**Autonomous floor sweeper: product brief**

**Who needs it and why**
- Warehouses and stations need large dry floors swept daily, without a driver.
- One attendant empties and moves the machine.

**Performance**
- Sweep 1,000 m² an hour, at least 700 mm wide.
- Run 9 hours on a charge and recharge within 6 hours.
- Pick up dust, gravel, paper and 66 mm drink cans.
- Hold 8 kg of litter.
- Travel at up to 1 m/s.

**Where it works**
- Indoors, on dry, dusty floors with some damp patches.
- Ramps of 10° and sills of 8 mm.
- Turns round in a dead-end aisle 1.25 m wide while sweeping.
- At most 370 mm high, to pass under racking.
- Sites map stairs and no-go areas at set-up.

**People**
- Mass without litter at most 50 kg.
- One person removes the litter without tools. The full load in the hand is at most 15 kg.
- One person can wheel a dead machine away, lifting at most 100 N.
- Parts that wear on the floor are adjusted and changed with hand tools.

**Safety**
- Emergency stop to ISO 13850.
- Stops within 0.5 m from 1 m/s on a level floor, also when power fails.

**Must fit**
- The existing dock, which the machine enters nose first. It has an infrared beacon and supplies 43.2 V, 5 A.
- The dock meets two contacts, each 32 mm wide and 6 mm high, one above the other. They are 27 mm apart between centres, with their midpoint 121.5 mm above the floor.

**Making**
- 300 machines a year.
- The maker is a sheet-metal and welding shop.
- No large two-part moulds. Small single-cavity tools are acceptable.

## Design

**What the brief asks in numbers**

I size for 50 kg plus 8 kg of litter.
- **Ramp:** 58 × 9.81 × sin 10° = 99 N, plus about 11 N of rolling drag.
- **Energy:** a 38.4 V, 25 Ah battery holds 960 Wh, so nine hours allow an average of 107 W.
- **Area:** 0.8 m × 0.5 m/s is 1,440 m²/h. That leaves 30 % for overlap and turning.

**1. Throw the litter, don't suck it**

To carry gravel, a fan needs about 20 m/s through a mouth of 0.4 × 0.07 m. At half efficiency that takes 0.56 m³/s × 240 Pa / 0.5 = 270 W, far over the budget. Instead, two side brushes bring litter to the middle and a 400 mm roller throws it up a ramp into a rear bin.

The side brushes are 400 mm across and stand 401 mm apart, so they sweep 801 mm. They tip forward 2.5°, so only their front halves sweep. Each has a 25 W gearmotor rated at 1.8 N m. If 20 N of bristle pressure acts at the rim with friction 0.4, it needs 1.6 N m.

The roller is 120 mm across and turns at up to 625 rpm through a 4:1 toothed belt. It has 0.85 N m against an assumed 20 N × 0.4 × 0.06 m = 0.5 N m.

At full speed and 70 % efficiency the brushes would take (2 × 1.6 × 10.5 + 0.5 × 65) / 0.7 = 94 W. Electronics and brakes take 35 W and driving 11 × 0.5 / 0.7 = 8 W, so the battery would last only 960 / 137 = 7.0 h. The control board therefore runs all three brushes at half speed. Their shafts then take 33 W and their losses at most the same 28 W as before, which makes 33 + 28 + 35 + 8 = 104 W. The roller's tufts still run at 2 m/s, enough to throw litter 0.2 m up before friction, and the ramp is 86 mm high.

**2. Let a can through**

A fixed roller with a 28 mm core at 60 mm height leaves 46 mm underneath. I therefore hang roller, motor and belt on one cradle, pivoted 158 mm ahead of the roller. It rests by its weight and rises 22 mm. The narrowest place is then 67 mm, between core and lip. Because the motor rides along, belt tension doesn't change.

A five-sided stop under each side of the cradle sets the resting height. Turned to its next flat, it lowers the roller 3 mm as the tufts wear. A spacer moved above a side brush lowers that brush 8 mm.

**3. Turn on the spot**

A steered wheel would need room to swing the tail. Two driven wheels on one axle turn the machine about its own centre, and the furthest bristle is 551 mm from it. The lidar stands on the same centre.

Direct-drive hub motors fit outside the roller. Each needs 110 N × 0.07 m / 2 = 3.9 N m on the ramp, and gives 4 rated and 10 peak.

The castor stands 153 mm ahead of the axle. The brushes come within 42 mm of its swivel axis, and it needs 41 mm to turn.

**4. Keep the tyres down at a ramp's foot**

Two small trolley wheels behind the axle, 3 mm off the floor, stop a loaded machine from tipping back. At a 10° ramp's foot they and the castor bridge the drive wheels by about 8 mm. Rigid axles would spin there.

Each motor therefore sits on a trailing arm that drops 19 mm under a 90 N spring. On the level the machine's weight holds the arm on its stop, which fixes the brush heights.

A sill knock bends the wheel plate, since the tyre's middle lies 56 mm outboard. I estimate 770 N and 265 MPa at the worst boss, still to be tested. That is above the yield of S235, so this plate is 4.76 mm S355.

**5. Make the rear half the bin**

The battery leaves only 6 mm under the front deck, so the electronics go into a fixed, closed tail above the litter. A drawer under the tail would need its own shell. Instead the whole rear cover is the bin, and it slips over the tail without a connector.

It can't be drawn straight back, because the stop button stands 31 mm above the underside of the bin's cross rib. Four rollers in two acetal runners lead it up 40 mm, which clears the button by 9 mm, and then back.

A latched bin would ground at a ramp's foot. Two castors under the pan lift it in its tracks instead. They stand 168 mm behind the trolley wheels and 7 mm off the floor, so a 10° foot raises them 168 × tan 10° + 3 − 7 = 26 mm, within the 30 mm upright run.

**6. Wheel it away dead**

A telescopic handle lies in the nose. Drawn out, its grip is 920 mm ahead of the trolley axle and the mass centre about 152 mm ahead. The lift is 490 × 152 / 920 = 81 N. The drive tyres clear the floor from about 13° of tilt. The floor pushes the bin up as the machine tips, and a pocket in each runner catches its front rollers so that it trails on its castors.

**7. Stop without power**

Each hub has a spring-applied 6 N m brake, together 171 N at the floor. From 1 m/s, 58 kg needs 58 / (2 × 171) = 0.17 m, and a brake delay of 0.1 s adds 0.1 m. Braking also shifts weight from the drive tyres to the castor, so they may slide below 171 N: the mass centre's height and the distance that follows have to be worked out. The stop button has one contact in the feed and one in the return of the loop that holds relay, contactor and brakes. Nothing restarts until Start is pressed.

**Making 300 a year**
- **Frame:** laser-cut steel, 1.21 to 3.04 mm, with tabs in slots so that it locates itself for welding. A one-piece moulded chassis would need the large mould that is ruled out.
- **Drum covers:** they curve one way only, so they are rolled 1.52 mm aluminium welded to flat decks.
- **Nose and bin pan:** they curve both ways, so they are thermoformed from 3 mm ABS on one-sided tools. This asks for draft and generous radii.
- **Wheel caps:** small enough for a single-cavity mould.
- **Shafts, hubs and housings:** turned. The bore and locating face of each hub and housing are cut in one chucking.
- **Bought:** motors, bearings, belt, brushes, castors, battery, lidar, computer, converters and pull handle.

**Leads**

The leads that enter the tail from the front run over the shelf and through four slit seals. Wheel leads hang in a loop for the arms' drop. The roller motor's lead bends near the cradle's pivot.

**Assembly and service**
1. Press in the nuts, weld and coat the frame, then screw on the runners.
2. Fit cradle, shaft, motor and belt, then the roller halves and the ramp's lip from below.
3. Fit castor, wheel plates, arms and hub motors.
4. Fit brush motors, pull handle and electronics, and close the tail.
5. Fit nose, battery, lidar and front cover, then the side brushes.
6. Run the bin into its tracks.

Both kinds of brush come off from below with the wheels in place. So does the ramp's rubber lip: five screws and a steel strip clamp it from underneath, since a glued lip would need fresh glue at each change. Their nuts lie flush with its face, out of the litter's way.

**Check against the brief**

| Target | Verdict |
|---|---|
| 700 mm width | Met: 801 mm |
| 1,000 m²/h | To be tested: 1,440 m²/h less overlap and turning |
| 9 h | Not shown: with the brushes at half speed, 960 / 104 = 9.2 h, but that leaves under 3 W for the contactor's coil, the control board and the converters' losses, which the 35 W omit. The whole draw has to be worked out, and the battery enlarged if it passes 107 W; brushes held at full rated torque would bring it below 9 h. Half speed may cost pick-up, which is to be tested |
| 6 h recharge | 25 Ah / 5 A = 5 h; final taper to be tested |
| Dust, gravel, paper, 66 mm can | The can fits with 0.8 mm to spare on nominal sizes, which the welded frame's tolerances, still to be worked out, may use up. It also has to pass beside the castor; pick-up to be tested |
| 8 kg litter | Met for gravel: at about 1.5 kg per litre it fills 8 / 1.5 = 5.3 litres. Missed for paper |
| 1 m/s | Met by the motors: 820°/s at 70 mm radius; whether bumper and drop sensors allow it is to be checked |
| 10° ramp | Motor torque met; axle clamp and grip to be tested |
| 8 mm sill | To be tested: with 490 × 54 / 137 = 193 N on it, the castor needs 193 × 1.08 = 208 N from rest, about the limit of tyre grip, so it needs a run-up or a larger castor wheel; the lip's forward edge may catch too |
| 1.25 m aisle | Met: 1.10 m |
| 370 mm height | Met: 337 mm, carry handle upright |
| 50 kg | 40 kg planned, up to 44 estimated; to be weighed |
| 15 kg bin, no tools | 11.5 kg by estimate; the carry handle stands 133 mm ahead of the litter's centre and 226 mm above it, so once off its tracks the bin hangs tipped back by arctan (133 / 226) = 30°, mouth up: handling to be tested |
| 100 N lift | Met by estimate: 81 N at 50 kg; wheeling with the bin on to be tested |
| Wear parts | Met for both kinds of brush and for the ramp's rubber lip, which is screwed on, as are the skirts; a worn tyre is changed with its hub motor, by two set screws and a plug in the tail |
| Stop in 0.5 m | About 0.3 m if the tyres grip; to be tested |
| ISO 13850 | Missed as drawn: the plate behind the red stop button is dark red and must become yellow; the stop circuit is to be assessed |
| Dust and damp patches | To be tested |
| Dock | Met on contact size, spacing and height: 32 × 6 mm, 27 mm apart, midpoint at 121.5 mm; room for the bumper, and for the bristles 98 mm beyond the contacts, to be checked, as is the beacon's height against the receiver's 213 mm |

**Weak spots**
- The tail takes the upper half of the bin. Less than 17 litres remain, so paper fills it long before 8 kg. The buyer has yet to say which mix the 8 kg stand for; if it is light, the bin must grow.
- Safety among people and near stairs is missed: without bumper or cliff sensor, low obstacles depend on the map. A foot isn't on it, and a lost position can end on the stairs: the nose must get a pressure-sensitive bumper, clear of the dock contacts, and drop sensors that look past the side brushes, and both must cut the drive and set the brakes. The bumper's give, the sensors' reach and the speed that suits both have to be worked out.
- Two M5 set screws hold each motor shaft by its flat. Their tips bear at most 1.9 mm off its centre line, so at 10 N m each sees about 10 / (2 × 0.0019) = 2,600 N. This is the first joint to test; if it slips, the clamp's bore needs a flat of its own.
- The grip is only about 0.6 m high at 30° of tilt, so the attendant stoops. A full bin should be emptied first.

I have yet to put bumper and drop sensors into the model that follows. Both hold up its release.

design.py (build123d, millimetres) builds the pieces and their assembly, and ends with product, the parts list, where each made piece names the folder of its shop programs. Its other words: bodies: what moves as one, the first standing still; joins: how the copies of a body hold; joints: a tree, each at 0 in the pose drawn; holds_by: the pair that keeps a setting, or hand, or load; lifts_off: kept on by its weight, or free to be pulled out; stops: copies that meet at the end of a range; couples: gears, screws, belts and cables; rolls: how it runs on the floor; springs: their two ends; cables: drawn only; order: each copy with the way it comes from, and how far; show: about six seconds of the product at work; along: threaded on before the wire is fixed; carries: the load of its use; yearly: how many are made in a year; spec: the ratings, loads, sizes and flows of such a product; drives: what moves each axis; tools: tool points with their payload. Part 1 of 4:

FILE: design.py
"""Autonomous floor sweeper: two hub motors, two side brushes, one roller, and a rear half that is the bin.

x forward, y left, z up; the origin lies on the floor under the drive axle.
"""
import functools
import math

from build123d import *


# ---------------------------------------------------------------- stock
STEEL_THIN, STEEL_MID, STEEL_SHELF, STEEL_THICK, PLATE = 1.21, 1.9, 2.28, 3.04, 4.76  # 18, 14, 13, 11 gauge, 3/16 inch
ALU_THIN, ALU_THICK, ALU_BAR, ALU_PLATE = 1.52, 2.28, 6.35, 7.94
RUBBER_T, ABS_T = 3, 3
BEND_R = {STEEL_THIN: 1.6, STEEL_MID: 2, ALU_THICK: 2.5, STEEL_THICK: 3.2}  # inside radius by thickness
CLEAR = {3: 3.4, 4: 4.5, 5: 5.5, 6: 6.6, 8: 8.4}  # clearance holes
PITCH = {3: 0.5, 4: 0.7, 5: 0.8, 6: 1, 8: 1.25}
COUNTERSINK = {4: 9}  # 90 degrees, for ISO 10642
CLINCH = {3: (4.2, 6.3, 1.5), 4: (5.4, 7.9, 2), 5: (6.4, 8.7, 2)}  # shank, body, height
PIVOT_D, BUSH_D, BUSH_FLANGE = 16, 18, 1  # flanged plain bushes of the wheel arms and the roller's cradle
SIDES = (1, -1)  # left, right

# ---------------------------------------------------------------- drum
DRUM_R, DECK_Z, SKIRT_Z = 325, 278, 70
DECK_UNDER = DECK_Z - ALU_THICK
WALL_IN = DRUM_R - ALU_THIN
BIN_X = -15  # the bin's axis: the gap between the halves
ARCH_R = 78
POST_ANGLE, POST_SCREWS_Z, POST_WEB, POST_R = 55, (86, 141, 201), 15, WALL_IN - 0.15
BLOCK_ANGLE, BLOCK_PITCH, BLOCK_H, BLOCK_W = 39.5, 9.5, 12.7, 12
DOCK_SENSOR_Z = 213

# ---------------------------------------------------------------- nose
NOSE_Z, NOSE_H, NOSE_BACK, NOSE_EDGE_R = 75, 122, 188, 6
LOBE_X, LOBE_Y, LOBE_R = 272, 183, 111
DRAFT = 1.5  # of the formed covers
RECESS_W, RECESS_H, RECESS_R = 312, 73, 4
NOTCH_TOP_W, NOTCH_H, NOTCH_ANGLE, NOTCH_R = 172, 16, 25, 16
CONTACT_W, CONTACT_H, CONTACT_OUT, CONTACT_PITCH, CONTACT_Z = 32, 6, 8, 27, 121.5
CONTACT_SCREWS, BACKING_T = 20, 3
NOSE_TOP = NOSE_Z + NOSE_H
BLOCK_Z = NOSE_TOP + BLOCK_H / 2

# ---------------------------------------------------------------- frame
SIDE_IN = 205
SIDE_OUT = SIDE_IN + STEEL_THICK
FRAME_BACK, FRAME_FRONT, FRAME_Z = -86, 246, 10
TONGUE_L, TONGUE_W, LUG_X, LUG_W, LUG_H = 122, 130, 377.4, 30, 22
FRAME_PLAY = 0.3  # each side, of the tray that drops in between the welded side plates
SHELF_Z = NOSE_Z + RECESS_H - ABS_T
SHELF_UNDER = SHELF_Z - STEEL_SHELF
SHELF_BACK, BULKHEAD_X, BULKHEAD_KNEE = -43, -56, 165  # the bulkhead's foot leans forward: 68 mm stay clear over the ramp's crest
TAB_W, TAB_PLAY = 24, 0.2
SLOT_W = STEEL_THICK + TAB_PLAY  # a thinner sheet's tab lies on the slot's lower edge
SHELF_TABS_X, BULKHEAD_TAB_Z, FLOOR_TAB_X, RIM_TABS_X, BEAM_TAB_Z, POST_TAB_Z, SEAT_TAB_Y = (45, 210), 212, -150, (-105, -195), 124, 186, 25
HOOD, HOOD_R, HOOD_START, HOOD_TAB = (40, 72), 72, 8, (36, 19)  # angles from the front; the tab's start and sweep
TAIL_R, TAIL_Z = 308, 170
TAIL_FLOOR = TAIL_Z + STEEL_THIN
STOP_H = 3
LID_Z = DECK_UNDER - STOP_H
LID_UNDER = LID_Z - ALU_THICK
LID_PLAY = 1  # each side, of the lid that drops in between the bin runners
PAD_T, PAD_SQUEEZED = 3, 2  # foam of the lid's gasket and the battery's pads
RIM_W, RIM_UNDER = 12, LID_UNDER - PAD_SQUEEZED - STEEL_THIN
VENT_Y, VENT_Z, FAN, FAN_T, FAN_HOLES, FILTER_T = 120, 238, 50, 15, 40, 8  # air goes in on the right and out on the left
GROMMET_D, GROMMET_BORE, WAY_PITCH = 26, 20, 9
SIDE_GROMMET = (24, 175)
BULKHEAD_SEALS = [(y, 204) for y in (172, 68, -68, -172)]
SHELF_GROMMET = (140, 62)
BIN_SENSOR, BIN_SENSOR_OUT = (-70, 235), 8.5
TIE_HOLE, TIE_H = 4.8, 10  # push-mount cable ties
HUB_TIE, BRUSH_TIE, DOCK_TIE = (SIDE_GROMMET[0], 150), (150, 168), (40, 240)
CHARGE_LANE = -165
SHELF_TIES = [(90, SHELF_GROMMET[1]), (100, CHARGE_LANE), (215, CHARGE_LANE)]

# ---------------------------------------------------------------- wheels
WHEEL_R, TYRE_IN, TYRE_W, RIM_D = 70, 272, 46, 112  # 5.5 inch hub motor
AXLE_D, AXLE_FLAT, AXLE_END, HUB_PLUG_D = 15, 1, 245, 13  # the plug passes clamp and grommets
CAP_Y, CAP_H, CAP_D, CAP_T, CAP_SCREW_R = 320, 25, 92, 2.5, 51.5
CAP_RINGS = ((7.8, 11.2, 0.7), (17.5, 19, 0.4))  # grooves in its crown: inner and outer radius, depth
WHEEL_PLATE_Y, WHEEL_PLATE_TOP, WHEEL_PLATE_KNEE, PIVOT_LAND = 237, 170, 100, 17
WHEEL_PLATE_OUT = WHEEL_PLATE_Y + PLATE
BOSSES, BOSS_D, BOSS_PILOT = [(-68, 38), (0, 156), (88, 156)], 16, 10  # clear of the tyre
BOSS_H = WHEEL_PLATE_Y - SIDE_OUT
ARM_PIVOT, ARM_STOP, STOP_HEAD, ARM_DROP = (95, 85), (-42, 72), 13, 12
ARM_IN = WHEEL_PLATE_OUT + 1.5
ARM_OUT = ARM_IN + ALU_PLATE
PIN_PILOT, PIN_COLLAR_D, PIN_COLLAR, PIN_THREAD = 14, 24, 3, 16
PIVOT_HUB_D, PIVOT_NECK, PIVOT_FLANGE, PIVOT_HUB_L, PIVOT_SCREW_R, PIVOT_BUSH_L, PIVOT_PLAY = 44, 26, 5, 28, 17.5, 12, 0.2
SPRING_X, SPRING_Z, SPRING_L, SPRING_FREE, SPRING_D, SPRING_WIRE, SPRING_COILS = 35, 102, 48, 83, 24, 2.2, 9  # 90 N, 2.6 N/mm
SPRING_TOP = SPRING_Z + SPRING_L
SEAT_SCREWS = [(SPRING_X + s * 16, SPRING_TOP + 10) for s in SIDES]
HUB_D, HUB_NECK, HUB_PILOT, HUB_PILOT_L, HUB_FLANGE, HUB_H, HUB_SCREW_R = 52, 30, 22, 6, 4, 19, 20
HUB_SET_SCREWS = (7.5, 14.5)
TROLLEY, TROLLEY_D, TROLLEY_Y, TROLLEY_W, TROLLEY_BORE = (-98, 28), 50, 265, 22, 10
TROLLEY_SHOULDER = round(TROLLEY_Y - WHEEL_PLATE_OUT - 0.2)
TROLLEY_AXLE_L = TROLLEY_SHOULDER + 18.5
CASTOR_X, CASTOR_H, CASTOR_TRAIL, CASTOR_D, CASTOR_HOLES = 153, 70, 16, 50, 38  # on the only floor that the brushes leave free
BRACKET_HALF, BRACKET_L = 45, 54

# ---------------------------------------------------------------- side brushes
BRUSH_X, BRUSH_Y, BRUSH_R, BRUSH_TILT = 288, 200.5, 200, 2.5  # these just clear each other
BRUSH_HUB_R, BRUSH_HUB_Z, BRUSH_BOSS_Z = 70, 74, 52  # heights along the axis, from the tips
BRUSH_SHAFT_D, BRUSH_FLAT, BRUSH_COLLAR, BRUSH_DROP = 12, 1, 15, 8  # the spacer goes above a worn brush, to lower it
BRUSH_END = BRUSH_BOSS_Z - BRUSH_DROP
BEAM_Z, BEAM_HALF = 88, 234
GEARHEAD, GEARHEAD_HOLES, GEARHEAD_PILOT = 60, 49.5, 24  # 60 mm gearhead, four M5 on a circle of 70

# ---------------------------------------------------------------- roller
ROLLER, ROLLER_D, ROLLER_L, CORE_D = (42, 60), 120, 400, 28
TUFTS, TUFT_PITCH, TUFT_ROWS, TUFT_TWIST = 20, 19.5, (-68, -8, 52), 20
CRADLE_PIVOT, CRADLE_IN, CRADLE_LIFT, CRADLE_WEAR = (200, 102), 209.5, 7.8, 4.4  # degrees: 22 mm up over a can, 12 mm down for worn tufts
CRADLE_OUT = CRADLE_IN + STEEL_THICK
CROSS_END_D, CROSS_FLAT, CROSS_THREAD = 12, 1, 14
HEIGHT_STOP, HEIGHT_STEPS = (94, 42), (15, 13, 11, 9, 7)  # each step lets the roller down 3 mm
SHAFT_D, SHAFT_LEFT, SHAFT_RIGHT = 15, 230.5, -215
BEARING_BORE, BEARING_D, BEARING_W, BEARING_Y = 12, 28, 8, 206  # 6001
HOUSING_D, HOUSING_PILOT, HOUSING_PILOT_L, HOUSING_H, HOUSING_SCREW_R, END_PLAY = 54, 34, 7, 3.2, 21.5, 0.8
ROLLER_SCREWS_Y, ROLLER_SCREW_SEAT, CROSS_HOLE = (-160, 160), 9.5, 4.2
BELT_PITCH, BELT_W, BELT_T, BELT_Y = 3, 9, 1.3, 224.5  # HTD 345-3M-9
BIG_TEETH, SMALL_TEETH, BELT_CENTRES, BELT_ANGLE = 60, 15, 114.2, 21
MOTOR_SQUARE, MOTOR_HOLES, MOTOR_PILOT, MOTOR_SHAFT, MOTOR_L = 57, 47.14, 38.1, 6, 108  # NEMA 23
SLACKEN, TIGHTEN = 6.5, 1.5  # the motor's travel along the belt; slid back, it frees 13 mm of belt
MOTOR_NOTCH = (113, 184, 141.5)  # back, front and top, in the left side plate
FENCE_R, FENCE_BACK, FENCE_FRONT, FENCE_H = 35, 33.5, 14, 16.5  # belt guard
FENCE_POSTS, FENCE_POST_D, FENCE_POST_H = (45, 76), 7.1, 22  # standoffs, along the belt from the roller
LIP_X, RAMP_ANGLE, RAMP_STEEP, RAMP_FLAT, SILL_Z = 22, 25, 52, 25, 73
LIP_OUT, LIP_GRIP, LIP_OVER, LIP_UNDER = 33, 16, 1.5, 1.5
LIP_SCREW_X, LIP_SCREWS_Y = -42, (-180, -90, 0, 90, 180)  # x from the lip's tip, along the slope
SKIRT_SCREWS_X, SKIRT_SCREW_Z, STRIP_W = (-55, 20, 66), 15, 10

# ---------------------------------------------------------------- pull handle
LEG_Y, LEG_Z, LEG_BACK, LEG_FRONT, LEG_BUSH = 122, 170, -40, 262, 20
GRIP_X, GRIP_D, GRIP_W = 304, 38, 280
LEG_STROKE = LEG_FRONT - LEG_BACK - 3 - 2 * LEG_BUSH
LEG_FEET_X, LEG_FOOT_Y = (-27, 167), 146

# ---------------------------------------------------------------- battery and electronics
TRAY_Z, TRAY_BACK, TRAY_FRONT, TRAY_WING, TRAY_HALF = 189, 46.7, 267.3, 180, 150
TRAY_TOP = TRAY_Z + ALU_THICK
TRAY_SCREWS, TRAY_LIP, TRAY_FLANGE = [(x, 219) for x in (64, 170)], 22, 38
BATTERY_X, BATTERY = 157, (212, 296, 76)
CUSHION_W = 14
STRAP_X, STRAP_W, STRAP_SCREW_Y = 145, 40, 159
FUSES_AT, FUSE_HOLES = [(90, s * 174) for s in SIDES], [(-26, 0), (26, 0)]  # discharge on the left, charge on the right
IMU_AT, IMU_HOLES = (10, 0), [(0, -22), (0, 22)]
UNIT_FOOT = 2
TAIL_UNITS = {  # centre, case, screw holes from the centre
    "Computer": ((-160, -140), (124, 104, 42), [(x, y) for x in (-68, 68) for y in (-36, 36)]),
    "Wheel driver": ((-160, 142), (126, 97, 31), [(x, y) for x in (-69, 69) for y in (-34, 34)]),
    "Brush converter": ((-112, 0), (60, 70, 32), [(0, -41), (0, 41)]),
    "Logic converter": ((-263, -92), (36, 44, 22), [(0, -28), (0, 28)]),
    "Contactor": ((-263, 92), (36, 40, 44), [(0, -26), (0, 26)]),
    "Terminal block": ((-200, 70), (60, 26, 20), [(-36, 0), (36, 0)]),
}
BOARD_AT, BOARD, BOARD_T, STANDOFF_H = (-232, 0), (110, 90), 1.6, 8
BOARD_HOLES = [(x * (BOARD[0] / 2 - 5), y * (BOARD[1] / 2 - 5)) for x in (1, 0, -1) for y in SIDES]
BOARD_PLUGS = {"supply": (-14, -38), "left brush": (48, 20), "roller": (48, 0), "right brush": (48, -20), "contactor": (-49, 27), "start": (-49, 15),
               "stop": (-49, 3), "link": (-49, -12), "dock": (-49, -27), "bin": (-25, 39), "brakes": (-38, 39)}
COMPUTER_PORTS = {name: 20 * k - 50 for k, name in enumerate(("supply", "screen", "link", "wheels", "lidar", "attitude"))}
FRONT_PORTS = {"right antenna": -16, "left antenna": 0, "fan": 14, "battery": 27}
HUB_SOCKET_Y, HUB_SOCKET_Z, BATTERY_SOCKET_Z, BATTERY_DATA_Y = 22, 18, 56, -64
TERMINALS_X = (-22.5, -7.5, 7.5, 22.5)

# ---------------------------------------------------------------- panel, lidar and guard
WINDOW_X, WINDOW = -176, (152, 172)
SCREEN_X, SCREEN_GLASS, SCREEN_VIEW, SCREEN_BODY = -203.5, (104, 180), (87, 155), (92, 164)  # 7 inch
BUTTON_X, BUTTON_PITCH = -121, 52
BUTTONS = ((BUTTON_PITCH, 22), (0, 22), (-BUTTON_PITCH, 19))  # y and thread: start, stop, power
BUTTON_PLATE_X, BUTTON_PLATE = -123, (56, 180)
PANEL_Z = LID_Z + ALU_THIN
STOPS_AT = [(-262, s * 130) for s in SIDES]
LIDAR_Z, LIDAR_D, LIDAR_SCREW_Y = 232, 60, 35
GUARD_Z, GUARD_CORNER, GUARD_LEG_ANGLE, GUARD_LEG_W, GUARD_TIP_X = 325, (36, 49), 50, 24, -41
GUARD_SCREW_Z = 264

# ---------------------------------------------------------------- bin
PAN_Z, PAN_TOP, PAN_EDGE_R = 12, 84, 52
PAN_R = WALL_IN - 0.08
PAN_FRONT, PAN_LEAN, PAN_CORNER = -76, 3, 8  # the front wall, x from the bin's axis
WELL_X, WELL_Y, WELL_Z = -120, 220, 57
HOLD_X, HOLD_W, HOLD_Z = -245, 150, 27
RIM_SCREW_Z, RIM_ANGLES = 77, [180 + 24.5 * k for k in range(-3, 4)]
SKID_X, SKID_Y, SKID_Z, SKID_H, SKID_D, SKID_HOLES = -251, 32, 47, 40, 32, 32  # two rigid castors in a dent, 7 mm above the floor
CHEEK_Y, CHEEK_BACK, CHEEK_Z, BIN_FRONT_Y = 219, -234, 86, 222.5
RIVETS, RIVET_HOLE = [(x, s * 251) for s in SIDES for x in (-76, -166)], 3.2
RIB_X, RIB_W = -53, 25
SPINE_CUT = (47, 19, 5)
TRACK_ROLLERS, TRACK_D, TRACK_PLAY = [(-34, 150), (-122, 222)], 16, 0.4
RUNNER_T, RUNNER_BACK, RUNNER_Z, RUNNER_TOP, HORN_X = 10, -245, 166, 272, -128
RUNNER_SCREWS = [(-18.5, 170), (-30, 210), (-95, 252), (-148, 246), (-210, 228), (-90, 175.5), (-200, 175.5)]
SIDE_SEAL, SILL_SEAL = (77, 18, 16), (2 * SIDE_IN, 12, 8)  # length, width, height
BIN_LIFT, BIN_SLANT = 30, 10  # the tracks run up, then up and back at 45 degrees, then level
BIN_LEVEL, BIN_STEP_L, BIN_STEP = 56, 15, 7  # the level run ends in a step up, which keeps the bin in when the robot is set down
HITCH, HITCH_LIP = (-112, 183), 1  # the front rollers' place while the bin trails, and the overhang of the hook behind them
SENSOR_NOTCH_W, SENSOR_NOTCH_OFF = 24, 4  # in the cheeks; its round end stands off forward and down, so that a lifted bin still covers the sensor
CARRY_X, CARRY_Z, CARRY_HALF, CARRY_L, CARRY_D, CARRY_BEND_R, CARRY_ANGLE = -37, 285.5, 57, 46, 10, 15, 55
CARRY_TAIL, CARRY_POST_Y, CARRY_POST_D, CARRY_POST_H, CARRY_PIN = 5, 45.8, 11, 12, 4
CARRY_PIN_HOLE = 3.97  # 5/32 inch reamer

LOW = (Align.CENTER, Align.CENTER, Align.MIN)
HIGH = (Align.CENTER, Align.CENTER, Align.MAX)


# ================================================================ helpers
def tan(degrees):
    return math.tan(math.radians(degrees))


def polar(radius, degrees, z=0):
    return Vector(radius * math.cos(math.radians(degrees)), radius * math.sin(math.radians(degrees)), z)


def square(side):
    return [(x * side / 2, y * side / 2) for x in SIDES for y in SIDES]


def shifted(centre, spots):
    return [tuple(Vector(centre) + Vector(p))[:2] for p in spots]


def swung(point, pivot, degrees):
    """Where a point (x, z) of an arm that trails behind its pivot comes, when the arm rises."""
    return Vector(pivot) + (Vector(point) - Vector(pivot)).rotate(Axis.Z, -degrees)


def facing(point, normal, x_dir=None):
    """A place whose z axis is the normal."""
    return Plane(origin=point, x_dir=x_dir, z_dir=normal).location


def on_side(side, y, at):
    """A place on the left (1) or right (-1) side: z points outward, x down."""
    return facing((at[0], side * y, at[1]), (0, side, 0), (0, 0, -1))


def on_drum(radius, degrees, z):
    return facing(polar(radius, degrees, z), polar(1, degrees), (0, 0, -1))


def strip(points, t):
    """Section of a bent strip, t thick on the left of the line through the points."""
    points = [Vector(p) for p in points]
    ways = [(b - a).normalized() for a, b in zip(points, points[1:])]
    lefts = [Vector(-w.Y, w.X) for w in ways]
    others = [p + (a + b) * (t / (1 + a.dot(b))) for p, a, b in zip(points, [lefts[0], *lefts], [*lefts, lefts[-1]])]
    with BuildSketch() as section:
        Polygon(*points, *reversed(others), align=None)
        for point, other, a, b in zip(points[1:], others[1:], ways, ways[1:]):
            inner, outer = (other, point) if a.cross(b).Z > 0 else (point, other)
            fillet(section.vertices().sort_by_distance(inner)[0], BEND_R[t])
            fillet(section.vertices().sort_by_distance(outer)[0], BEND_R[t] + t)
    return section.sketch


def ring_sector(outer, inner, start, sweep):
    """Section of a rolled wall."""
    with BuildSketch() as section:
        with BuildLine():
            a, b = CenterArc((0, 0), outer, 0, sweep), CenterArc((0, 0), inner, 0, sweep)
            Line(a @ 0, b @ 0)
            Line(a @ 1, b @ 1)
        make_face()
    return section.sketch.rotate(Axis.Z, start)


def swing_slot(point, pivot, low, high, d, play):
    """A curved slot whose ends stop a peg of diameter d at two angles of its swing."""
    short = math.degrees(play / 2 / (Vector(point) - Vector(pivot)).length)
    with BuildSketch() as slot:
        with BuildLine(mode=Mode.PRIVATE):
            arc = ThreePointArc(*[swung(point, pivot, a) for a in (low + short, (low + high) / 2, high - short)])
        SlotArc(arc, d + play)
    return slot.sketch


def half_section(*points):
    """Outline (radius, z) of a turned piece."""
    with BuildSketch(Plane.XZ) as section:
        Polygon(*points, align=None)
    return section.sketch


# ================================================================ welded frame
TAIL_ANGLE = math.degrees(math.asin(SIDE_IN / TAIL_R))
TAIL_END = BIN_X - polar(TAIL_R, TAIL_ANGLE).X
LID_SCREWS = [(x, s * y) for s in SIDES for x, y in (
    (BULKHEAD_X - RIM_W / 2, SIDE_IN / 3), *[(x, SIDE_IN - RIM_W / 2) for x in (BULKHEAD_X - RIM_W / 2, -150, -236)],
    *shifted((BIN_X, 0), [polar(TAIL_R - STEEL_THIN - RIM_W / 2, 166)]))]
VENT_SCREWS = [shifted((s * VENT_Y, VENT_Z), square(FAN_HOLES)) for s in SIDES]
HOOD_END = math.degrees(math.asin((SHELF_UNDER - HOOD[1]) / HOOD_R))
POST_WEB_R = (SIDE_OUT - (POST_WEB - STEEL_THICK) * polar(1, POST_ANGLE).X) / polar(1, POST_ANGLE).Y
POST_TAB_L = STEEL_THICK / polar(1, POST_ANGLE).Y
BRUSH_FRAME = Pos(BRUSH_X, 0, BRUSH_R * math.sin(math.radians(BRUSH_TILT))) * Rot(0, BRUSH_TILT, 0)  # the front tips touch the floor
RAMP_EDGE = Vector(LIP_X, 0) + Vector(-LIP_OUT, -LIP_OVER).rotate(Axis.Z, -RAMP_ANGLE)
RAMP_KNEE = RAMP_EDGE + polar(RAMP_FLAT, 180 - RAMP_ANGLE)
RAMP_APEX = Vector(FRAME_BACK, RAMP_KNEE.Y + (RAMP_KNEE.X - FRAME_BACK) * tan(RAMP_STEEP))
RAMP_TAB = Pos((RAMP_KNEE + RAMP_APEX) / 2) * Rot(0, 0, -RAMP_STEEP) * Pos(0, -STEEL_MID)
LIP_FRAME = Pos(LIP_X, 0, 0) * Rot(0, RAMP_ANGLE, 0)
LIP_NUTS = [LIP_FRAME * Pos(LIP_SCREW_X, y, -LIP_OVER) for y in LIP_SCREWS_Y]


def side_plate(driven):
    """Carries cradle, wheel bosses and bin runner, and runs on backward as the side of the tail. Every cross member has its slot in it."""
    front, notch_x, notch_z, tail_under = NOSE_BACK - 1.5, BULKHEAD_X + STEEL_MID, 258, TAIL_Z - 6  # the bin's rib lies in the notch
    slot_l, on_edge = TAB_W + TAB_PLAY, (Align.CENTER, Align.MIN)
    post = [Vector(r, v).rotate(Axis.Z, POST_ANGLE).X for r, v in ((POST_WEB_R - POST_TAB_L, POST_WEB), (POST_WEB_R, POST_WEB - STEEL_THICK))]
    hood_in = HOOD_R - STEEL_THIN
    with BuildPart() as part:
        with BuildSketch(Plane.XZ) as outline:
            Polygon((FRAME_BACK, FRAME_Z), (84, FRAME_Z), (84, 26), (FRAME_FRONT, 104), (FRAME_FRONT, SHELF_Z), (front, 185), (front, DECK_UNDER),
                    (2, DECK_UNDER), (2, notch_z), (notch_x, notch_z), (notch_x, LID_UNDER), (TAIL_END, LID_UNDER), (TAIL_END, tail_under),
                    (FRAME_BACK, tail_under), align=None)
            fillet(outline.vertices().sort_by_distance((FRAME_BACK, tail_under))[0], 6)
            with Locations((FRAME_FRONT, BEAM_TAB_Z)):
                Rectangle(2 * STEEL_THICK, TAB_W)
            for at, size in (((112, 247), (122, 34)), ((88, 191), (56, 34)), ((17, 228), (26, 44))):
                with Locations(at):
                    RectangleRounded(*size, 10, mode=Mode.SUBTRACT)
            with Locations(*[(x, SHELF_UNDER) for x in SHELF_TABS_X], (FLOOR_TAB_X, TAIL_Z), RAMP_TAB):
                Rectangle(slot_l, SLOT_W, align=on_edge, mode=Mode.SUBTRACT)
            with Locations(*[(x, RIM_UNDER) for x in RIM_TABS_X]):
                Rectangle(slot_l, 2 * SLOT_W, align=on_edge, mode=Mode.SUBTRACT)
            with Locations((BULKHEAD_X + STEEL_MID / 2, BULKHEAD_TAB_Z)):
                Rectangle(SLOT_W, slot_l, mode=Mode.SUBTRACT)
            with Locations((sum(post) / 2, POST_TAB_Z)):
                Rectangle(post[1] - post[0] + TAB_PLAY, slot_l, mode=Mode.SUBTRACT)
            with Locations(HOOD):
                add(ring_sector(hood_in + SLOT_W, hood_in, HOOD_TAB[0] - 0.1, HOOD_TAB[1] + 0.2), mode=Mode.SUBTRACT)
            add(swing_slot(ROLLER, CRADLE_PIVOT, -CRADLE_WEAR - 0.3, CRADLE_LIFT, HOUSING_PILOT, 1.5), mode=Mode.SUBTRACT)
            holes = [(BOSS_PILOT + 0.2, BOSSES), (GROMMET_D, [SIDE_GROMMET]), (CLEAR[4], RUNNER_SCREWS + TRAY_SCREWS), (CLINCH[5][0], [HEIGHT_STOP]),
                     (BUSH_D, [CRADLE_PIVOT]), (3, [(x, SKIRT_SCREW_Z) for x in SKIRT_SCREWS_X]), (TIE_HOLE, [HUB_TIE, BRUSH_TIE] + ([] if driven else [DOCK_TIE]))]
            for d, places in holes:
                with Locations(*places):
                    Circle(d / 2, mode=Mode.SUBTRACT)
            if driven:
                with Locations((MOTOR_NOTCH[0], MOTOR_NOTCH[2])):
                    RectangleRounded(MOTOR_NOTCH[1] - MOTOR_NOTCH[0], MOTOR_NOTCH[2], 5, align=(Align.MIN, Align.MAX), mode=Mode.SUBTRACT)
                with Locations(BIN_SENSOR):
                    Circle(4, mode=Mode.SUBTRACT)  # M8x1
        extrude(amount=-STEEL_THICK)
    return part.part


def make_side_plate_left():
    return side_plate(True)


def make_side_plate_right():
    return side_plate(False)


def make_shelf():
    """The datum plate, and the roof of the roller tunnel. Its tongue carries the nose, and two lugs behind the nose's face take a knock."""
    t, tip = STEEL_SHELF, FRAME_FRONT + TONGUE_L
    with BuildPart() as part:
        with BuildSketch():
            with Locations((SHELF_BACK, 0)):
                Rectangle(FRAME_FRONT - SHELF_BACK, 2 * SIDE_IN, align=(Align.MIN, Align.CENTER))
            with Locations((FRAME_FRONT, 0)):
                Rectangle(2 * TONGUE_L, TONGUE_W)
            with Locations(*[(x, 0) for x in SHELF_TABS_X]):
                Rectangle(TAB_W, 2 * SIDE_OUT)
            with Locations((FRAME_FRONT + 60, 0)):
                RectangleRounded(92, 86, 12, mode=Mode.SUBTRACT)
            with Locations(*[(FRAME_FRONT - 34, s * 104) for s in SIDES]):
                RectangleRounded(44, 84, 12, mode=Mode.SUBTRACT)
            with Locations(*[(CASTOR_X, s * (BRACKET_HALF - STEEL_THICK / 2)) for s in SIDES]):
                Rectangle(TAB_W + TAB_PLAY, SLOT_W, mode=Mode.SUBTRACT)
            with Locations(SHELF_GROMMET):
                Circle(GROMMET_D / 2, mode=Mode.SUBTRACT)
            with Locations(*SHELF_TIES):
                Circle(TIE_HOLE / 2, mode=Mode.SUBTRACT)
            with Locations(*[(x, s * LEG_FOOT_Y) for x in LEG_FEET_X for s in SIDES]):
                Circle(CLINCH[5][0] / 2, mode=Mode.SUBTRACT)
            with Locations(*shifted(IMU_AT, IMU_HOLES)):
                Circle(CLINCH[3][0] / 2, mode=Mode.SUBTRACT)
        extrude(amount=t)
        for s in SIDES:
            extrude(Plane.XZ.offset(s * (TONGUE_W - LUG_W) / 2) * strip([(LUG_X, -LUG_H), (LUG_X, t), (tip - 1, t)], t), amount=LUG_W / 2, both=True)
    return part.part


def make_bulkhead():
    """Closes the tail, but for the filtered vents and the sealed cable ways."""
    with BuildPart() as part:
        extrude(Plane.XZ * strip([(BULKHEAD_X, LID_UNDER), (BULKHEAD_X, BULKHEAD_KNEE), (SHELF_BACK, SHELF_Z)], STEEL_MID), amount=SIDE_IN, both=True)
        with BuildSketch(Plane.YZ.offset(BULKHEAD_X)):
            with Locations((0, BULKHEAD_TAB_Z)):
                Rectangle(2 * SIDE_OUT, TAB_W)
        extrude(amount=STEEL_MID)
        with BuildSketch(Plane.YZ.offset(BULKHEAD_X)):
            for d, places in ((GROMMET_D, BULKHEAD_SEALS), (FAN - 6, [(s * VENT_Y, VENT_Z) for s in SIDES]), (CLINCH[3][0], VENT_SCREWS[0]), (CLEAR[3], VENT_SCREWS[1])):
                with Locations(*places):
                    Circle(d / 2)
            with Locations(*[(s * SEAT_TAB_Y, LIDAR_Z - STEEL_SHELF / 2) for s in SIDES]):
                Rectangle(TAB_W + TAB_PLAY, STEEL_SHELF + TAB_PLAY)
        extrude(amount=STEEL_MID, mode=Mode.SUBTRACT)
    return part.part


def make_lidar_seat():
    back = BULKHEAD_X + STEEL_MID
    with BuildPart() as part:
        with BuildSketch() as outline:
            with Locations((back, 0)):
                Rectangle(LIDAR_D / 2 + 2 - back, 2 * (LIDAR_SCREW_Y + 7), align=(Align.MIN, Align.CENTER))
            fillet(outline.vertices().group_by(Axis.X)[-1], 12)
            with Locations(*[(back, s * SEAT_TAB_Y) for s in SIDES]):
                Rectangle(2 * STEEL_MID, TAB_W)
            with Locations(*[(0, s * LIDAR_SCREW_Y) for s in SIDES]):
                Circle(CLINCH[3][0] / 2, mode=Mode.SUBTRACT)
            Circle(10, mode=Mode.SUBTRACT)  # for the lidar's plug
            with Locations(*shifted(IMU_AT, IMU_HOLES)):
                Circle(3.5, mode=Mode.SUBTRACT)  # for the key, to the attitude sensor's screws
        extrude(amount=STEEL_SHELF)
    return part.part


def tail_room(inset=0):
    """The plan of the tail inside its walls."""
    with BuildSketch() as plan:
        with Locations((BIN_X, 0)):
            Circle(TAIL_R - STEEL_THIN - inset)
        with Locations((BULKHEAD_X - inset, 0)):
            Rectangle(DRUM_R, 2 * (SIDE_IN - inset), align=(Align.MAX, Align.CENTER), mode=Mode.INTERSECT)
    return plan.sketch


def make_tail_floor():
    with BuildPart() as part:
        with BuildSketch():
            add(tail_room())
            with Locations((FLOOR_TAB_X, 0)):
                Rectangle(TAB_W, 2 * SIDE_OUT)
            with Locations(*[Vector(at) + p for at, _, holes in TAIL_UNITS.values() for p in holes]):
                Circle(CLINCH[4][0] / 2, mode=Mode.SUBTRACT)
            with Locations(*[Vector(BOARD_AT) + p for p in BOARD_HOLES]):
                Circle(CLINCH[3][0] / 2, mode=Mode.SUBTRACT)
        extrude(amount=STEEL_THIN)
    return part.part


def make_tail_wall():
    with BuildPart() as part:
        extrude(ring_sector(TAIL_R, TAIL_R - STEEL_THIN, 180 - TAIL_ANGLE, 2 * TAIL_ANGLE), amount=LID_UNDER - TAIL_Z, dir=(0, 0, 1))
    return part.part


def make_tail_rim():
    """Carries the lid's gasket and nuts, just under the walls' edges, on which the lid seats."""
    with BuildPart() as part:
        with BuildSketch():
            add(tail_room())
            with Locations(*[(x, 0) for x in RIM_TABS_X]):
                Rectangle(TAB_W, 2 * SIDE_OUT)
            add(tail_room(RIM_W), mode=Mode.SUBTRACT)
            with Locations(*LID_SCREWS):
                Circle(CLINCH[3][0] / 2, mode=Mode.SUBTRACT)
        extrude(amount=STEEL_THIN)
    return part.part


def make_roller_hood():
    with BuildPart() as part:
        extrude(Plane.XZ * ring_sector(HOOD_R, HOOD_R - STEEL_THIN, HOOD_START, HOOD_END - HOOD_START), amount=SIDE_IN, both=True)
        extrude(Plane.XZ * ring_sector(HOOD_R, HOOD_R - STEEL_THIN, *HOOD_TAB), amount=SIDE_OUT, both=True)
    return part.part


def make_ramp():
    """Leads what the roller throws over the pan's front wall; the flange behind its crest carries the seal."""
    with BuildPart() as part:
        extrude(Plane.XZ * strip([RAMP_EDGE, RAMP_KNEE, RAMP_APEX, (FRAME_BACK, SILL_Z - SILL_SEAL[1])], STEEL_MID), amount=SIDE_IN, both=True)
        with BuildSketch(Plane.XZ), Locations(RAMP_TAB):
            Rectangle(TAB_W, STEEL_MID, align=(Align.CENTER, Align.MIN))
        extrude(amount=SIDE_OUT, both=True)
        with Locations(*LIP_NUTS):
            Cylinder(CLINCH[3][0] / 2, 4 * STEEL_MID, mode=Mode.SUBTRACT)
    return part.part


def make_brush_beam():
    """Lies square to the brush axes; its flange stands upright on the side plates' tabs, under the shelf."""
    place = (BRUSH_FRAME * Pos(0, 0, BEAM_Z)).inverse()
    top = (place * Pos(FRAME_FRONT, 0, SHELF_UNDER)).position
    corner = (top.X + top.Z * tan(BRUSH_TILT), 0)
    with BuildPart() as part:
        extrude(Plane.XZ * strip([(top.X, top.Z), corner, (GEARHEAD / 2 + 4, 0)], STEEL_THICK), amount=BEAM_HALF, both=True)
        fillet(part.edges().filter_by(Axis.Z).group_by(Axis.X)[-1], 5)
        with BuildSketch():
            with Locations(*[(0, s * BRUSH_Y) for s in SIDES]):
                Circle(GEARHEAD_PILOT / 2 + 0.1)
                with Locations(*square(GEARHEAD_HOLES)):
                    Circle(CLEAR[5] / 2)
            with GridLocations(0, 104, 1, 3):
                RectangleRounded(36, 84, 12)
        extrude(amount=STEEL_THICK, mode=Mode.SUBTRACT)
        with Locations(*[place * Pos(FRAME_FRONT, s * (SIDE_IN + STEEL_THICK / 2), BEAM_TAB_Z) for s in SIDES]):
            Box(4 * STEEL_THICK, SLOT_W, TAB_W + TAB_PLAY, mode=Mode.SUBTRACT)
    return part.part


def make_castor_bracket():
    """Its legs run on as webs under the shelf, from the hood to the brush beam, and take the moment of a sill."""
    half, root, web_z = BRACKET_HALF, CASTOR_H + 10, CRADLE_PIVOT[1] + PIVOT_D / 2 + 4
    back, front = CASTOR_X - BRACKET_L / 2, CASTOR_X + BRACKET_L / 2
    with BuildPart() as part:
        extrude(Plane.YZ.offset(CASTOR_X) * strip([(-half, root), (-half, CASTOR_H), (half, CASTOR_H), (half, root)], STEEL_THICK), amount=BRACKET_L / 2, both=True)
        with BuildSketch(Plane.XZ.offset(half), Plane.XZ.offset(STEEL_THICK - half)):
            Polygon((back, root), (front, root), (front + 8, web_z), (FRAME_FRONT, web_z), (FRAME_FRONT, SHELF_UNDER), (76, SHELF_UNDER), (76, web_z), align=None)
            with Locations((CASTOR_X, SHELF_UNDER)):
                Rectangle(TAB_W, 2 * STEEL_SHELF)
            with Locations(HOOD):
                Circle(HOOD_R, mode=Mode.SUBTRACT)
            with Locations((CASTOR_X - 4, web_z)):
                Circle(16, mode=Mode.SUBTRACT)
        extrude(amount=-STEEL_THICK)
        with Locations(*[(x, y, CASTOR_H + STEEL_THICK) for x, y in shifted((CASTOR_X, 0), square(CASTOR_HOLES))]):
            Hole(CLINCH[5][0] / 2, STEEL_THICK)
    return part.part


def make_wall_post_left():
    """A pad behind the front wall, and a web that runs inward, above the belt, to the side plate."""
    pad_r, pad_front, pad_back, web_r, foot, top, knee = POST_R, 7, POST_WEB, POST_WEB_R, SKIRT_Z + 6, 212, 160
    with BuildPart() as part:
        extrude(Plane.XY.offset(foot) * strip([(pad_r, -pad_front), (pad_r, pad_back), (web_r, pad_back)], STEEL_THICK), amount=top - foot, dir=(0, 0, 1))
        with BuildSketch(Plane.XZ):
            Polygon((web_r, foot), (pad_r - 17, foot), (pad_r - 17, knee - 25), (pad_r - 42, knee), (web_r, knee), align=None)
        extrude(amount=2 * pad_back, both=True, mode=Mode.SUBTRACT)
        with Locations((web_r, pad_back - STEEL_THICK / 2, POST_TAB_Z)):
            Box(2 * POST_TAB_L, STEEL_THICK, TAB_W)
        with Locations(*[on_drum(pad_r, 0, z) for z in POST_SCREWS_Z]):
            Hole(CLINCH[4][0] / 2, STEEL_THICK)
    return part.part


def make_wall_post_right():
    with BuildPart() as part:
        add(mirror(make_wall_post_left(), Plane.XZ, mode=Mode.PRIVATE))
    return part.part


BOSS_THREAD = 14
BOSS_OUTLINE = [(0, -3), (BOSS_PILOT / 2 - 0.5, -3), (BOSS_PILOT / 2, -2.5), (BOSS_PILOT / 2, 0), (BOSS_D / 2, 0),
                (BOSS_D / 2, BOSS_H - 0.5), (BOSS_D / 2 - 0.5, BOSS_H), (0, BOSS_H)]


def make_wheel_boss():
    with BuildPart() as part:
        revolve(half_section(*BOSS_OUTLINE), Axis.Z)
        with Locations((0, 0, BOSS_H)):
            Hole(3, BOSS_THREAD)
            Hole(2.5, BOSS_THREAD + 3)
    return part.part


# ================================================================ running gear
HUB_SCREWS = [polar(HUB_SCREW_R, a) for a in range(45, 360, 90)]
CAP_SCREWS = [polar(CAP_SCREW_R, a) for a in (60, 180, 300)]
PIVOT_SCREWS = [polar(PIVOT_SCREW_R, a) for a in (90, 210, 330)]
AXLE = (0, WHEEL_R)


def make_wheel_plate():
    """An arch over the hub motor's lead. It carries trolley wheel, stop, spring seat and pivot, and comes off with them by three screws.
    The wheel's overhang bends the front leg, which keeps its full width down to the pivot"""
    back, front, top = SPRING_X - SPRING_D / 2 - 4, SPRING_X + SPRING_D / 2 + 4, SPRING_TOP + 1
    edge, foot, crown = ARM_PIVOT[0] + PIVOT_LAND, ARM_PIVOT[1] - PIVOT_LAND, WHEEL_PLATE_TOP
    with BuildPart() as part:
        with BuildSketch(Plane.XZ) as outline:
            Polygon((-130, 53), (-108, 15), (-50, 15), (-26, 40), (-22, 92), (0, 122), (back, 128), (back, top), (front, top), (front, WHEEL_PLATE_KNEE), (74, foot),
                    (edge, foot), (edge, crown), (-11, crown), (-11, 147), (-26, 142), (-56, 98), (-60, 53), align=None)
            fillet(outline.vertices(), 4)
            for d, places in ((CLEAR[6], [*BOSSES, TROLLEY]), (CLEAR[8], [ARM_STOP]), (5, SEAT_SCREWS), (PIN_PILOT + 0.2, [ARM_PIVOT])):
                with Locations(*places):
                    Circle(d / 2, mode=Mode.SUBTRACT)
        extrude(amount=-PLATE)
    return part.part


PIN_R, PIN_L = (PIVOT_D - 0.02) / 2, PIN_COLLAR + PIVOT_HUB_L + 2 * BUSH_FLANGE + PIVOT_PLAY
PIN_OUTLINE = [(0, -3), (PIN_PILOT / 2 - 0.5, -3), (PIN_PILOT / 2, -2.5), (PIN_PILOT / 2, 0), (PIN_COLLAR_D / 2, 0), (PIN_COLLAR_D / 2, PIN_COLLAR),
               (PIN_R, PIN_COLLAR), (PIN_R, PIN_L - 0.5), (PIN_R - 0.5, PIN_L), (0, PIN_L)]


def make_pivot_pin():
    """Plug welded into the wheel plate from behind"""
    with BuildPart() as part:
        revolve(half_section(*PIN_OUTLINE), Axis.Z)
        with Locations((0, 0, PIN_L)):
            Hole(4, PIN_THREAD)
            Hole(3.4, PIN_THREAD + 3)
    return part.part


def spring_tongue(way):
    """Stands in the spring's end coils, upward (1) or downward (-1)."""
    with BuildSketch() as tongue:
        Trapezoid(15, 10, 78, align=(Align.CENTER, Align.MIN), rotation=90 - 90 * way)
    return tongue.sketch

def make_wheel_arm():
    """Trails behind its pivot. The robot's weight holds it on the stop; over a hollow or at a ramp's foot the spring keeps the tyre down"""
    with BuildPart() as part:
        with BuildSketch(Plane.XZ) as outline:
            Polygon((-56, 60), (-4, 43), (120, 64), (120, 108), (76, 108), (SPRING_X + 16, SPRING_Z), (-22, SPRING_Z), (-28, 116), (-56, 116), align=None)
            fillet(outline.vertices().group_by(Axis.X)[-1], 18)
            fillet(outline.vertices().group_by(Axis.X)[0], 10)
            with Locations((SPRING_X, SPRING_Z)):
                add(spring_tongue(1))
            add(swing_slot(ARM_STOP, ARM_PIVOT, 0, ARM_DROP, STOP_HEAD, 1), mode=Mode.SUBTRACT)
            for d, places in ((HUB_PILOT + 0.2, [AXLE]), (PIVOT_NECK + 0.2, [ARM_PIVOT]), (4, shifted(AXLE, HUB_SCREWS) + shifted(ARM_PIVOT, PIVOT_SCREWS))):
                with Locations(*places):
                    Circle(d / 2, mode=Mode.SUBTRACT)
        extrude(amount=-ALU_PLATE)
    return part.part


def make_spring_seat():
    with BuildPart() as part:
        with BuildSketch(Plane.XZ):
            with Locations((SPRING_X, SPRING_TOP)):
                RectangleRounded(52, 20, 4, align=(Align.CENTER, Align.MIN))
                add(spring_tongue(-1))
            with Locations(*SEAT_SCREWS):
                Circle(3, mode=Mode.SUBTRACT)
        extrude(amount=-ALU_PLATE)
    return part.part


def make_wheel_spring():
    return make_ring(SPRING_D - 2 * SPRING_WIRE, SPRING_D, SPRING_L)


PIVOT_LOW = WHEEL_PLATE_OUT + PIN_COLLAR + BUSH_FLANGE + PIVOT_PLAY / 2 - ARM_OUT
PIVOT_HIGH = PIVOT_LOW + PIVOT_HUB_L
PIVOT_OUTLINE = [(BUSH_D / 2 + 0.5, PIVOT_LOW), (PIVOT_NECK / 2 - 0.5, PIVOT_LOW), (PIVOT_NECK / 2, PIVOT_LOW + 0.5), (PIVOT_NECK / 2, 0), (PIVOT_HUB_D / 2, 0),
                 (PIVOT_HUB_D / 2, PIVOT_FLANGE), (PIVOT_NECK / 2, PIVOT_FLANGE), (PIVOT_NECK / 2, PIVOT_HIGH - 0.5), (PIVOT_NECK / 2 - 0.5, PIVOT_HIGH),
                 (BUSH_D / 2 + 0.5, PIVOT_HIGH), (BUSH_D / 2, PIVOT_HIGH - 0.5), (BUSH_D / 2, PIVOT_LOW + 0.5)]


def make_pivot_hub():
    """Holds the wheel arm's two bushes; z = 0 lies on the arm"""
    with BuildPart() as part:
        revolve(half_section(*PIVOT_OUTLINE), Axis.Z)
        with Locations(*[(-p.Y, p.X, PIVOT_FLANGE) for p in PIVOT_SCREWS]):
            Hole(CLEAR[4] / 2, PIVOT_FLANGE)
    return part.part


HUB_OUTLINE = [(AXLE_D / 2, -HUB_PILOT_L), (HUB_PILOT / 2 - 0.5, -HUB_PILOT_L), (HUB_PILOT / 2, 0.5 - HUB_PILOT_L), (HUB_PILOT / 2, 0), (HUB_D / 2, 0),
               (HUB_D / 2, HUB_FLANGE - 0.5), (HUB_D / 2 - 0.5, HUB_FLANGE), (HUB_NECK / 2, HUB_FLANGE), (HUB_NECK / 2, HUB_H - 0.5), (HUB_NECK / 2 - 0.5, HUB_H),
               (AXLE_D / 2 + 0.5, HUB_H), (AXLE_D / 2, HUB_H - 0.5)]


def make_axle_clamp():
    """Takes the hub motor's 15 mm shaft; two set screws bear on its flat"""
    with BuildPart() as part:
        revolve(half_section(*HUB_OUTLINE), Axis.Z)
        with Locations(*[(p.X, p.Y, HUB_FLANGE) for p in HUB_SCREWS]):
            Hole(CLEAR[4] / 2, HUB_FLANGE)
        with BuildSketch(Plane.YZ):
            with Locations(*[(0, z) for z in HUB_SET_SCREWS]):
                Circle(2.5)
        extrude(amount=HUB_NECK / 2, mode=Mode.SUBTRACT)
    return part.part


def make_hub_stator():
    """Hollow shaft with its flat, and the wound stator; z = 0 is the tyre's inner face."""
    end, shoulder, r = AXLE_END - TYRE_IN, ARM_OUT + HUB_H - TYRE_IN, AXLE_D / 2 - 0.01
    with BuildPart() as part:
        revolve(half_section((4, end), (r - 0.5, end), (r, end + 0.5), (r, shoulder), (10, shoulder), (10, 9), (46, 9), (46, 28), (10, 28), (10, 44), (4, 44)), Axis.Z)
        with Locations((AXLE_D / 2 - AXLE_FLAT, 0, end)):
            Box(2, AXLE_D, shoulder - end, align=(Align.MIN, Align.CENTER, Align.MIN), mode=Mode.SUBTRACT)
    return part.part


def make_hub_brake():
    """Beside the stator. Its springs clamp the rotor with 6 N m unless 24 V lift it"""
    return make_ring(20, 76, 11)


def make_hub_rotor():
    face = CAP_Y - TYRE_IN
    with BuildPart() as part:
        revolve(half_section((10.03, -1), (RIM_D / 2, -1), (RIM_D / 2, face), (0, face), (0, 44.1), (10.03, 44.1), (10.03, 39.1), (46.5, 39.1), (46.5, 8.9), (10.03, 8.9)), Axis.Z)
        with Locations(*[(p.X, p.Y, face) for p in CAP_SCREWS]):
            Hole(1.5, 8)
    return part.part


def make_tyre():
    blocks = 36
    with BuildPart() as part:
        with BuildSketch(Plane.XZ) as section:
            with Locations((RIM_D / 2, 0)):
                Rectangle(WHEEL_R - RIM_D / 2, TYRE_W, align=Align.MIN)
            fillet(section.vertices().group_by(Axis.X)[-1], 4)
            with Locations((WHEEL_R, TYRE_W / 3), (WHEEL_R, 2 * TYRE_W / 3)):
                Rectangle(3, 1.5, mode=Mode.SUBTRACT)
        revolve(axis=Axis.Z)
        with Locations((0, 0, 0), (0, 0, TYRE_W)), PolarLocations(WHEEL_R, blocks, 180 / blocks):  # tread blocks
            Box(4, 1.6, 2 * TYRE_W / 3 - 5, mode=Mode.SUBTRACT)
        with Locations((0, 0, TYRE_W)), PolarLocations(WHEEL_R - 7.5, blocks):  # dimples in the side wall
            Box(4, 3, 2, mode=Mode.SUBTRACT)
    return part.part


def cap_body(inset):
    step, crown = 13, 31
    lean = inset * tan(30)
    with BuildPart() as part:
        revolve(half_section((0, 0), (CAP_D / 2 - inset, 0), (CAP_D / 2 - inset - 0.4, step - lean), (crown - inset / 3, CAP_H - inset), (0, CAP_H - inset)), Axis.Z)
        fillet(part.edges().filter_by(GeomType.CIRCLE).filter_by(lambda e: e.center().Z > 1), 1.2)
    return part.part


def make_wheel_cap():
    with BuildPart() as part:
        Cone(RIM_D / 2, RIM_D / 2 - CAP_T * tan(1), CAP_T, align=LOW)
        add(cap_body(0))
        fillet(part.edges().filter_by(GeomType.CIRCLE).filter_by(lambda e: abs(e.center().Z - CAP_T) < 0.01).sort_by(SortBy.RADIUS)[0], 1)
        add(cap_body(CAP_T), mode=Mode.SUBTRACT)
        for inner, outer, deep in CAP_RINGS:
            revolve(half_section((inner, CAP_H), (inner + deep, CAP_H - deep), (outer - deep, CAP_H - deep), (outer, CAP_H)), Axis.Z, mode=Mode.SUBTRACT)
        with Locations(*[(p.X, p.Y, CAP_T) for p in CAP_SCREWS]):
            Hole(CLEAR[3] / 2, CAP_T)
    return part.part


JOURNAL_R = (TROLLEY_BORE - 0.2) / 2  # play for a moulded bore that swells when wet
TROLLEY_OUTLINE = [(CLEAR[6] / 2, 0), (8, 0), (8, TROLLEY_SHOULDER), (JOURNAL_R, TROLLEY_SHOULDER), (JOURNAL_R, TROLLEY_AXLE_L - 0.3),
                   (JOURNAL_R - 0.3, TROLLEY_AXLE_L), (CLEAR[6] / 2, TROLLEY_AXLE_L)]


def make_trolley_axle():
    with BuildPart() as part:
        revolve(half_section(*TROLLEY_OUTLINE), Axis.Z)
    return part.part


def make_trolley_wheel():
    with BuildPart() as part:
        Cylinder(TROLLEY_D / 2, TROLLEY_W, align=LOW)
        fillet(part.edges().filter_by(GeomType.CIRCLE), 4)
        with Locations((0, 0, TROLLEY_W)):
            CounterBoreHole(TROLLEY_BORE / 2, 6.5, 4)
    return part.part


def make_castor_plate():
    """z = 0 is the mounting face; the king pin hangs below"""
    with BuildPart() as part:
        with BuildSketch():
            RectangleRounded(50, 50, 5)
            with Locations(*square(CASTOR_HOLES)):
                Circle(CLEAR[5] / 2, mode=Mode.SUBTRACT)
        extrude(amount=-2.5)
        revolve(half_section((0, -2.5), (5, -2.5), (5, -11), (8, -11), (8, -13), (0, -13)), Axis.Z)
    return part.part


def make_castor_fork():
    axle = (-CASTOR_TRAIL, CASTOR_D / 2 - CASTOR_H)
    with BuildPart() as part:
        with BuildSketch(Plane.XZ):
            Polygon((12, -10), (-14, -10), (axle[0] - 7, axle[1] - 4), (axle[0] + 4, axle[1] - 7), align=None)
        extrude(amount=12, both=True)
        with Locations((0, 0, -10.9)):
            Box(80, 19, 60, align=HIGH, mode=Mode.SUBTRACT)
        with Locations((0, 0, -2.55)):
            Cylinder(19, 8.35, align=HIGH)
        Hole(5.03, 12)
        with Locations((axle[0], 0, axle[1])):
            Cylinder(3, 27, rotation=(90, 0, 0))
    return part.part


def make_castor_wheel():
    with BuildPart() as part:
        Cylinder(CASTOR_D / 2, 18.6)
        fillet(part.edges().filter_by(GeomType.CIRCLE), 5)
        Hole(3.04)
    return part.part


# ================================================================ side brushes
def make_gearmotor():
    """Gearhead and flat brush motor; z = 0 is the mounting face"""
    with BuildPart() as part:
        with BuildSketch():
            RectangleRounded(GEARHEAD, GEARHEAD, 4)
        extrude(amount=38)
        Cylinder(29, 80, align=LOW)
        chamfer(part.edges().group_by(Axis.Z)[-1], 2)
        Cylinder(GEARHEAD_PILOT / 2, 3, align=HIGH)
        with Locations((-32, 0, 66)):
            Box(10, 16, 10)  # socket
        revolve(half_section((0, -3), (BRUSH_COLLAR / 2 + 0.03, -3), (BRUSH_COLLAR / 2 + 0.03, 7.9), (24.1, 7.9), (24.1, 16.1),
                             (BRUSH_SHAFT_D / 2 + 0.03, 16.1), (BRUSH_SHAFT_D / 2 + 0.03, 28), (0, 28)), Axis.Z, mode=Mode.SUBTRACT)
        with Locations(*square(GEARHEAD_HOLES)):
            Hole(2.5, 10)
    return part.part


GUARD_H = BEAM_Z - BRUSH_HUB_Z - 1
BRUSH_TIP = BRUSH_END - BEAM_Z - STEEL_THICK


def make_gearmotor_shaft():
    """A flat drives the brush, and a screw in the end holds it up against the collar."""
    r, collar = BRUSH_SHAFT_D / 2, BRUSH_TIP + BRUSH_HUB_Z + GUARD_H - BRUSH_END
    with BuildPart() as part:
        revolve(half_section((0, BRUSH_TIP), (r - 0.6, BRUSH_TIP), (r, BRUSH_TIP + 0.6), (r, collar), (BRUSH_COLLAR / 2, collar), (BRUSH_COLLAR / 2, 8),
                             (24, 8), (24, 16), (r, 16), (r, 27), (0, 27)), Axis.Z)
        with Locations((r - BRUSH_FLAT, 0, BRUSH_TIP)):
            Box(2, BRUSH_SHAFT_D, BRUSH_HUB_Z + 2 - BRUSH_END, align=(Align.MIN, Align.CENTER, Align.MIN), mode=Mode.SUBTRACT)
        with Locations((0, 0, BRUSH_TIP)):
            Cylinder(3, 16, align=LOW, mode=Mode.SUBTRACT)
    return part.part


def flatted(d, flat):
    """A round hole with a flat toward +x."""
    with BuildSketch() as hole:
        Circle(d / 2)
        with Locations((d / 2 - flat, 0)):
            Rectangle(d, d, align=(Align.MIN, Align.CENTER), mode=Mode.SUBTRACT)
    return hole.sketch


def make_side_brush():
    """Dished hub with its boss, and the cone of bristles; z = 0 at the tips. The bristles are drawn as tufts, and as the floor bends
    those in front; free, they hang 10 mm lower, so that the front half of the brush sweeps"""
    hub, top, root = BRUSH_HUB_R, BRUSH_HUB_Z, 54
    gaps = ((118, 1.8), (22, 1.4), (64, 1.2), (30, 1.8), (96, 1.5), (18, 1.2), (44, 2.2), (26, 1.3), (108, 1.2), (20, 1.8), (76, 2), (34, 1.2))  # length, width
    repeats = 10
    with BuildPart() as part:
        revolve(half_section((0, top), (hub - 3, top), (hub, top - 4), (BRUSH_R, 2.5), (BRUSH_R - 1, 0), (hub, root), (hub - 5, root),
                             (hub - 12, top - 4), (14, top - 4), (14, BRUSH_BOSS_Z), (0, BRUSH_BOSS_Z)), Axis.Z)
        with BuildSketch():
            for k, (length, width) in enumerate(gaps):
                with PolarLocations(BRUSH_R + 1, repeats, 360 * (k + 0.5) / repeats / len(gaps)):
                    Polygon((0, -width / 2), (0, width / 2), (-length, 0.3), (-length, -0.3), align=None)
        extrude(amount=top, mode=Mode.SUBTRACT)
        extrude(flatted(BRUSH_SHAFT_D + 0.1, BRUSH_FLAT), amount=top, mode=Mode.SUBTRACT)
        with Locations((0, 0, top)), PolarLocations(40, 3, 90):
            Hole(4, 6)
    return part.part


THREAD_GUARD_OUTLINE = [(BRUSH_SHAFT_D / 2 + 0.1, 0), (18, 0), (18, 3), (13, GUARD_H), (BRUSH_SHAFT_D / 2 + 0.1, GUARD_H)]


def make_thread_guard():
    """Keeps string and film off the gearhead's seal"""
    with BuildPart() as part:
        revolve(half_section(*THREAD_GUARD_OUTLINE), Axis.Z)
    return part.part


# ================================================================ roller
SHAFT_SHOULDER = BEARING_Y
SHAFT_FLAT, SEAT_R, PULLEY_SEAT_R = 0.8, (BEARING_BORE + 0.01) / 2, (BEARING_BORE - 0.02) / 2  # k5 under the bearings
SHAFT_OUTLINE = [(0, SHAFT_RIGHT), (SEAT_R - 0.5, SHAFT_RIGHT), (SEAT_R, SHAFT_RIGHT + 0.5), (SEAT_R, -SHAFT_SHOULDER), (SHAFT_D / 2, -SHAFT_SHOULDER),
                 (SHAFT_D / 2, SHAFT_SHOULDER), (SEAT_R, SHAFT_SHOULDER), (SEAT_R, -SHAFT_RIGHT), (PULLEY_SEAT_R, 1 - SHAFT_RIGHT),
                 (PULLEY_SEAT_R, SHAFT_LEFT - 0.5), (SEAT_R - 0.5, SHAFT_LEFT), (0, SHAFT_LEFT)]
HOUSING_SEAT, HOUSING_BORE = BEARING_Y + BEARING_W + END_PLAY / 2 - CRADLE_OUT, BEARING_D + 0.01  # H7: the outer rings follow the cradle's width
HOUSING_OUTLINE = [(BEARING_D / 2 + 0.5, -HOUSING_PILOT_L), (HOUSING_PILOT / 2 - 0.5, -HOUSING_PILOT_L), (HOUSING_PILOT / 2, 0.5 - HOUSING_PILOT_L),
                   (HOUSING_PILOT / 2, 0), (HOUSING_D / 2, 0), (HOUSING_D / 2, HOUSING_H - 0.5), (HOUSING_D / 2 - 0.5, HOUSING_H), (12, HOUSING_H),
                   (12, HOUSING_SEAT), (HOUSING_BORE / 2, HOUSING_SEAT), (HOUSING_BORE / 2, 0.5 - HOUSING_PILOT_L)]
HOUSING_SCREWS = [polar(HOUSING_SCREW_R, a) for a in (90, 210, 330)]
MOTOR, *FENCE_SCREWS = shifted(ROLLER, [polar(r, BELT_ANGLE) for r in (BELT_CENTRES, *FENCE_POSTS)])
MOTOR_SCREWS = shifted(MOTOR, square(MOTOR_HOLES))
CROSS_END = CRADLE_OUT - 0.3
CROSS_OUTLINE = [(0, CROSS_END), (CROSS_END_D / 2 - 0.4, CROSS_END), (CROSS_END_D / 2, CROSS_END - 0.4), (CROSS_END_D / 2, CRADLE_IN),
                 (PIVOT_D / 2 - 0.4, CRADLE_IN), (PIVOT_D / 2, CRADLE_IN - 0.4)]
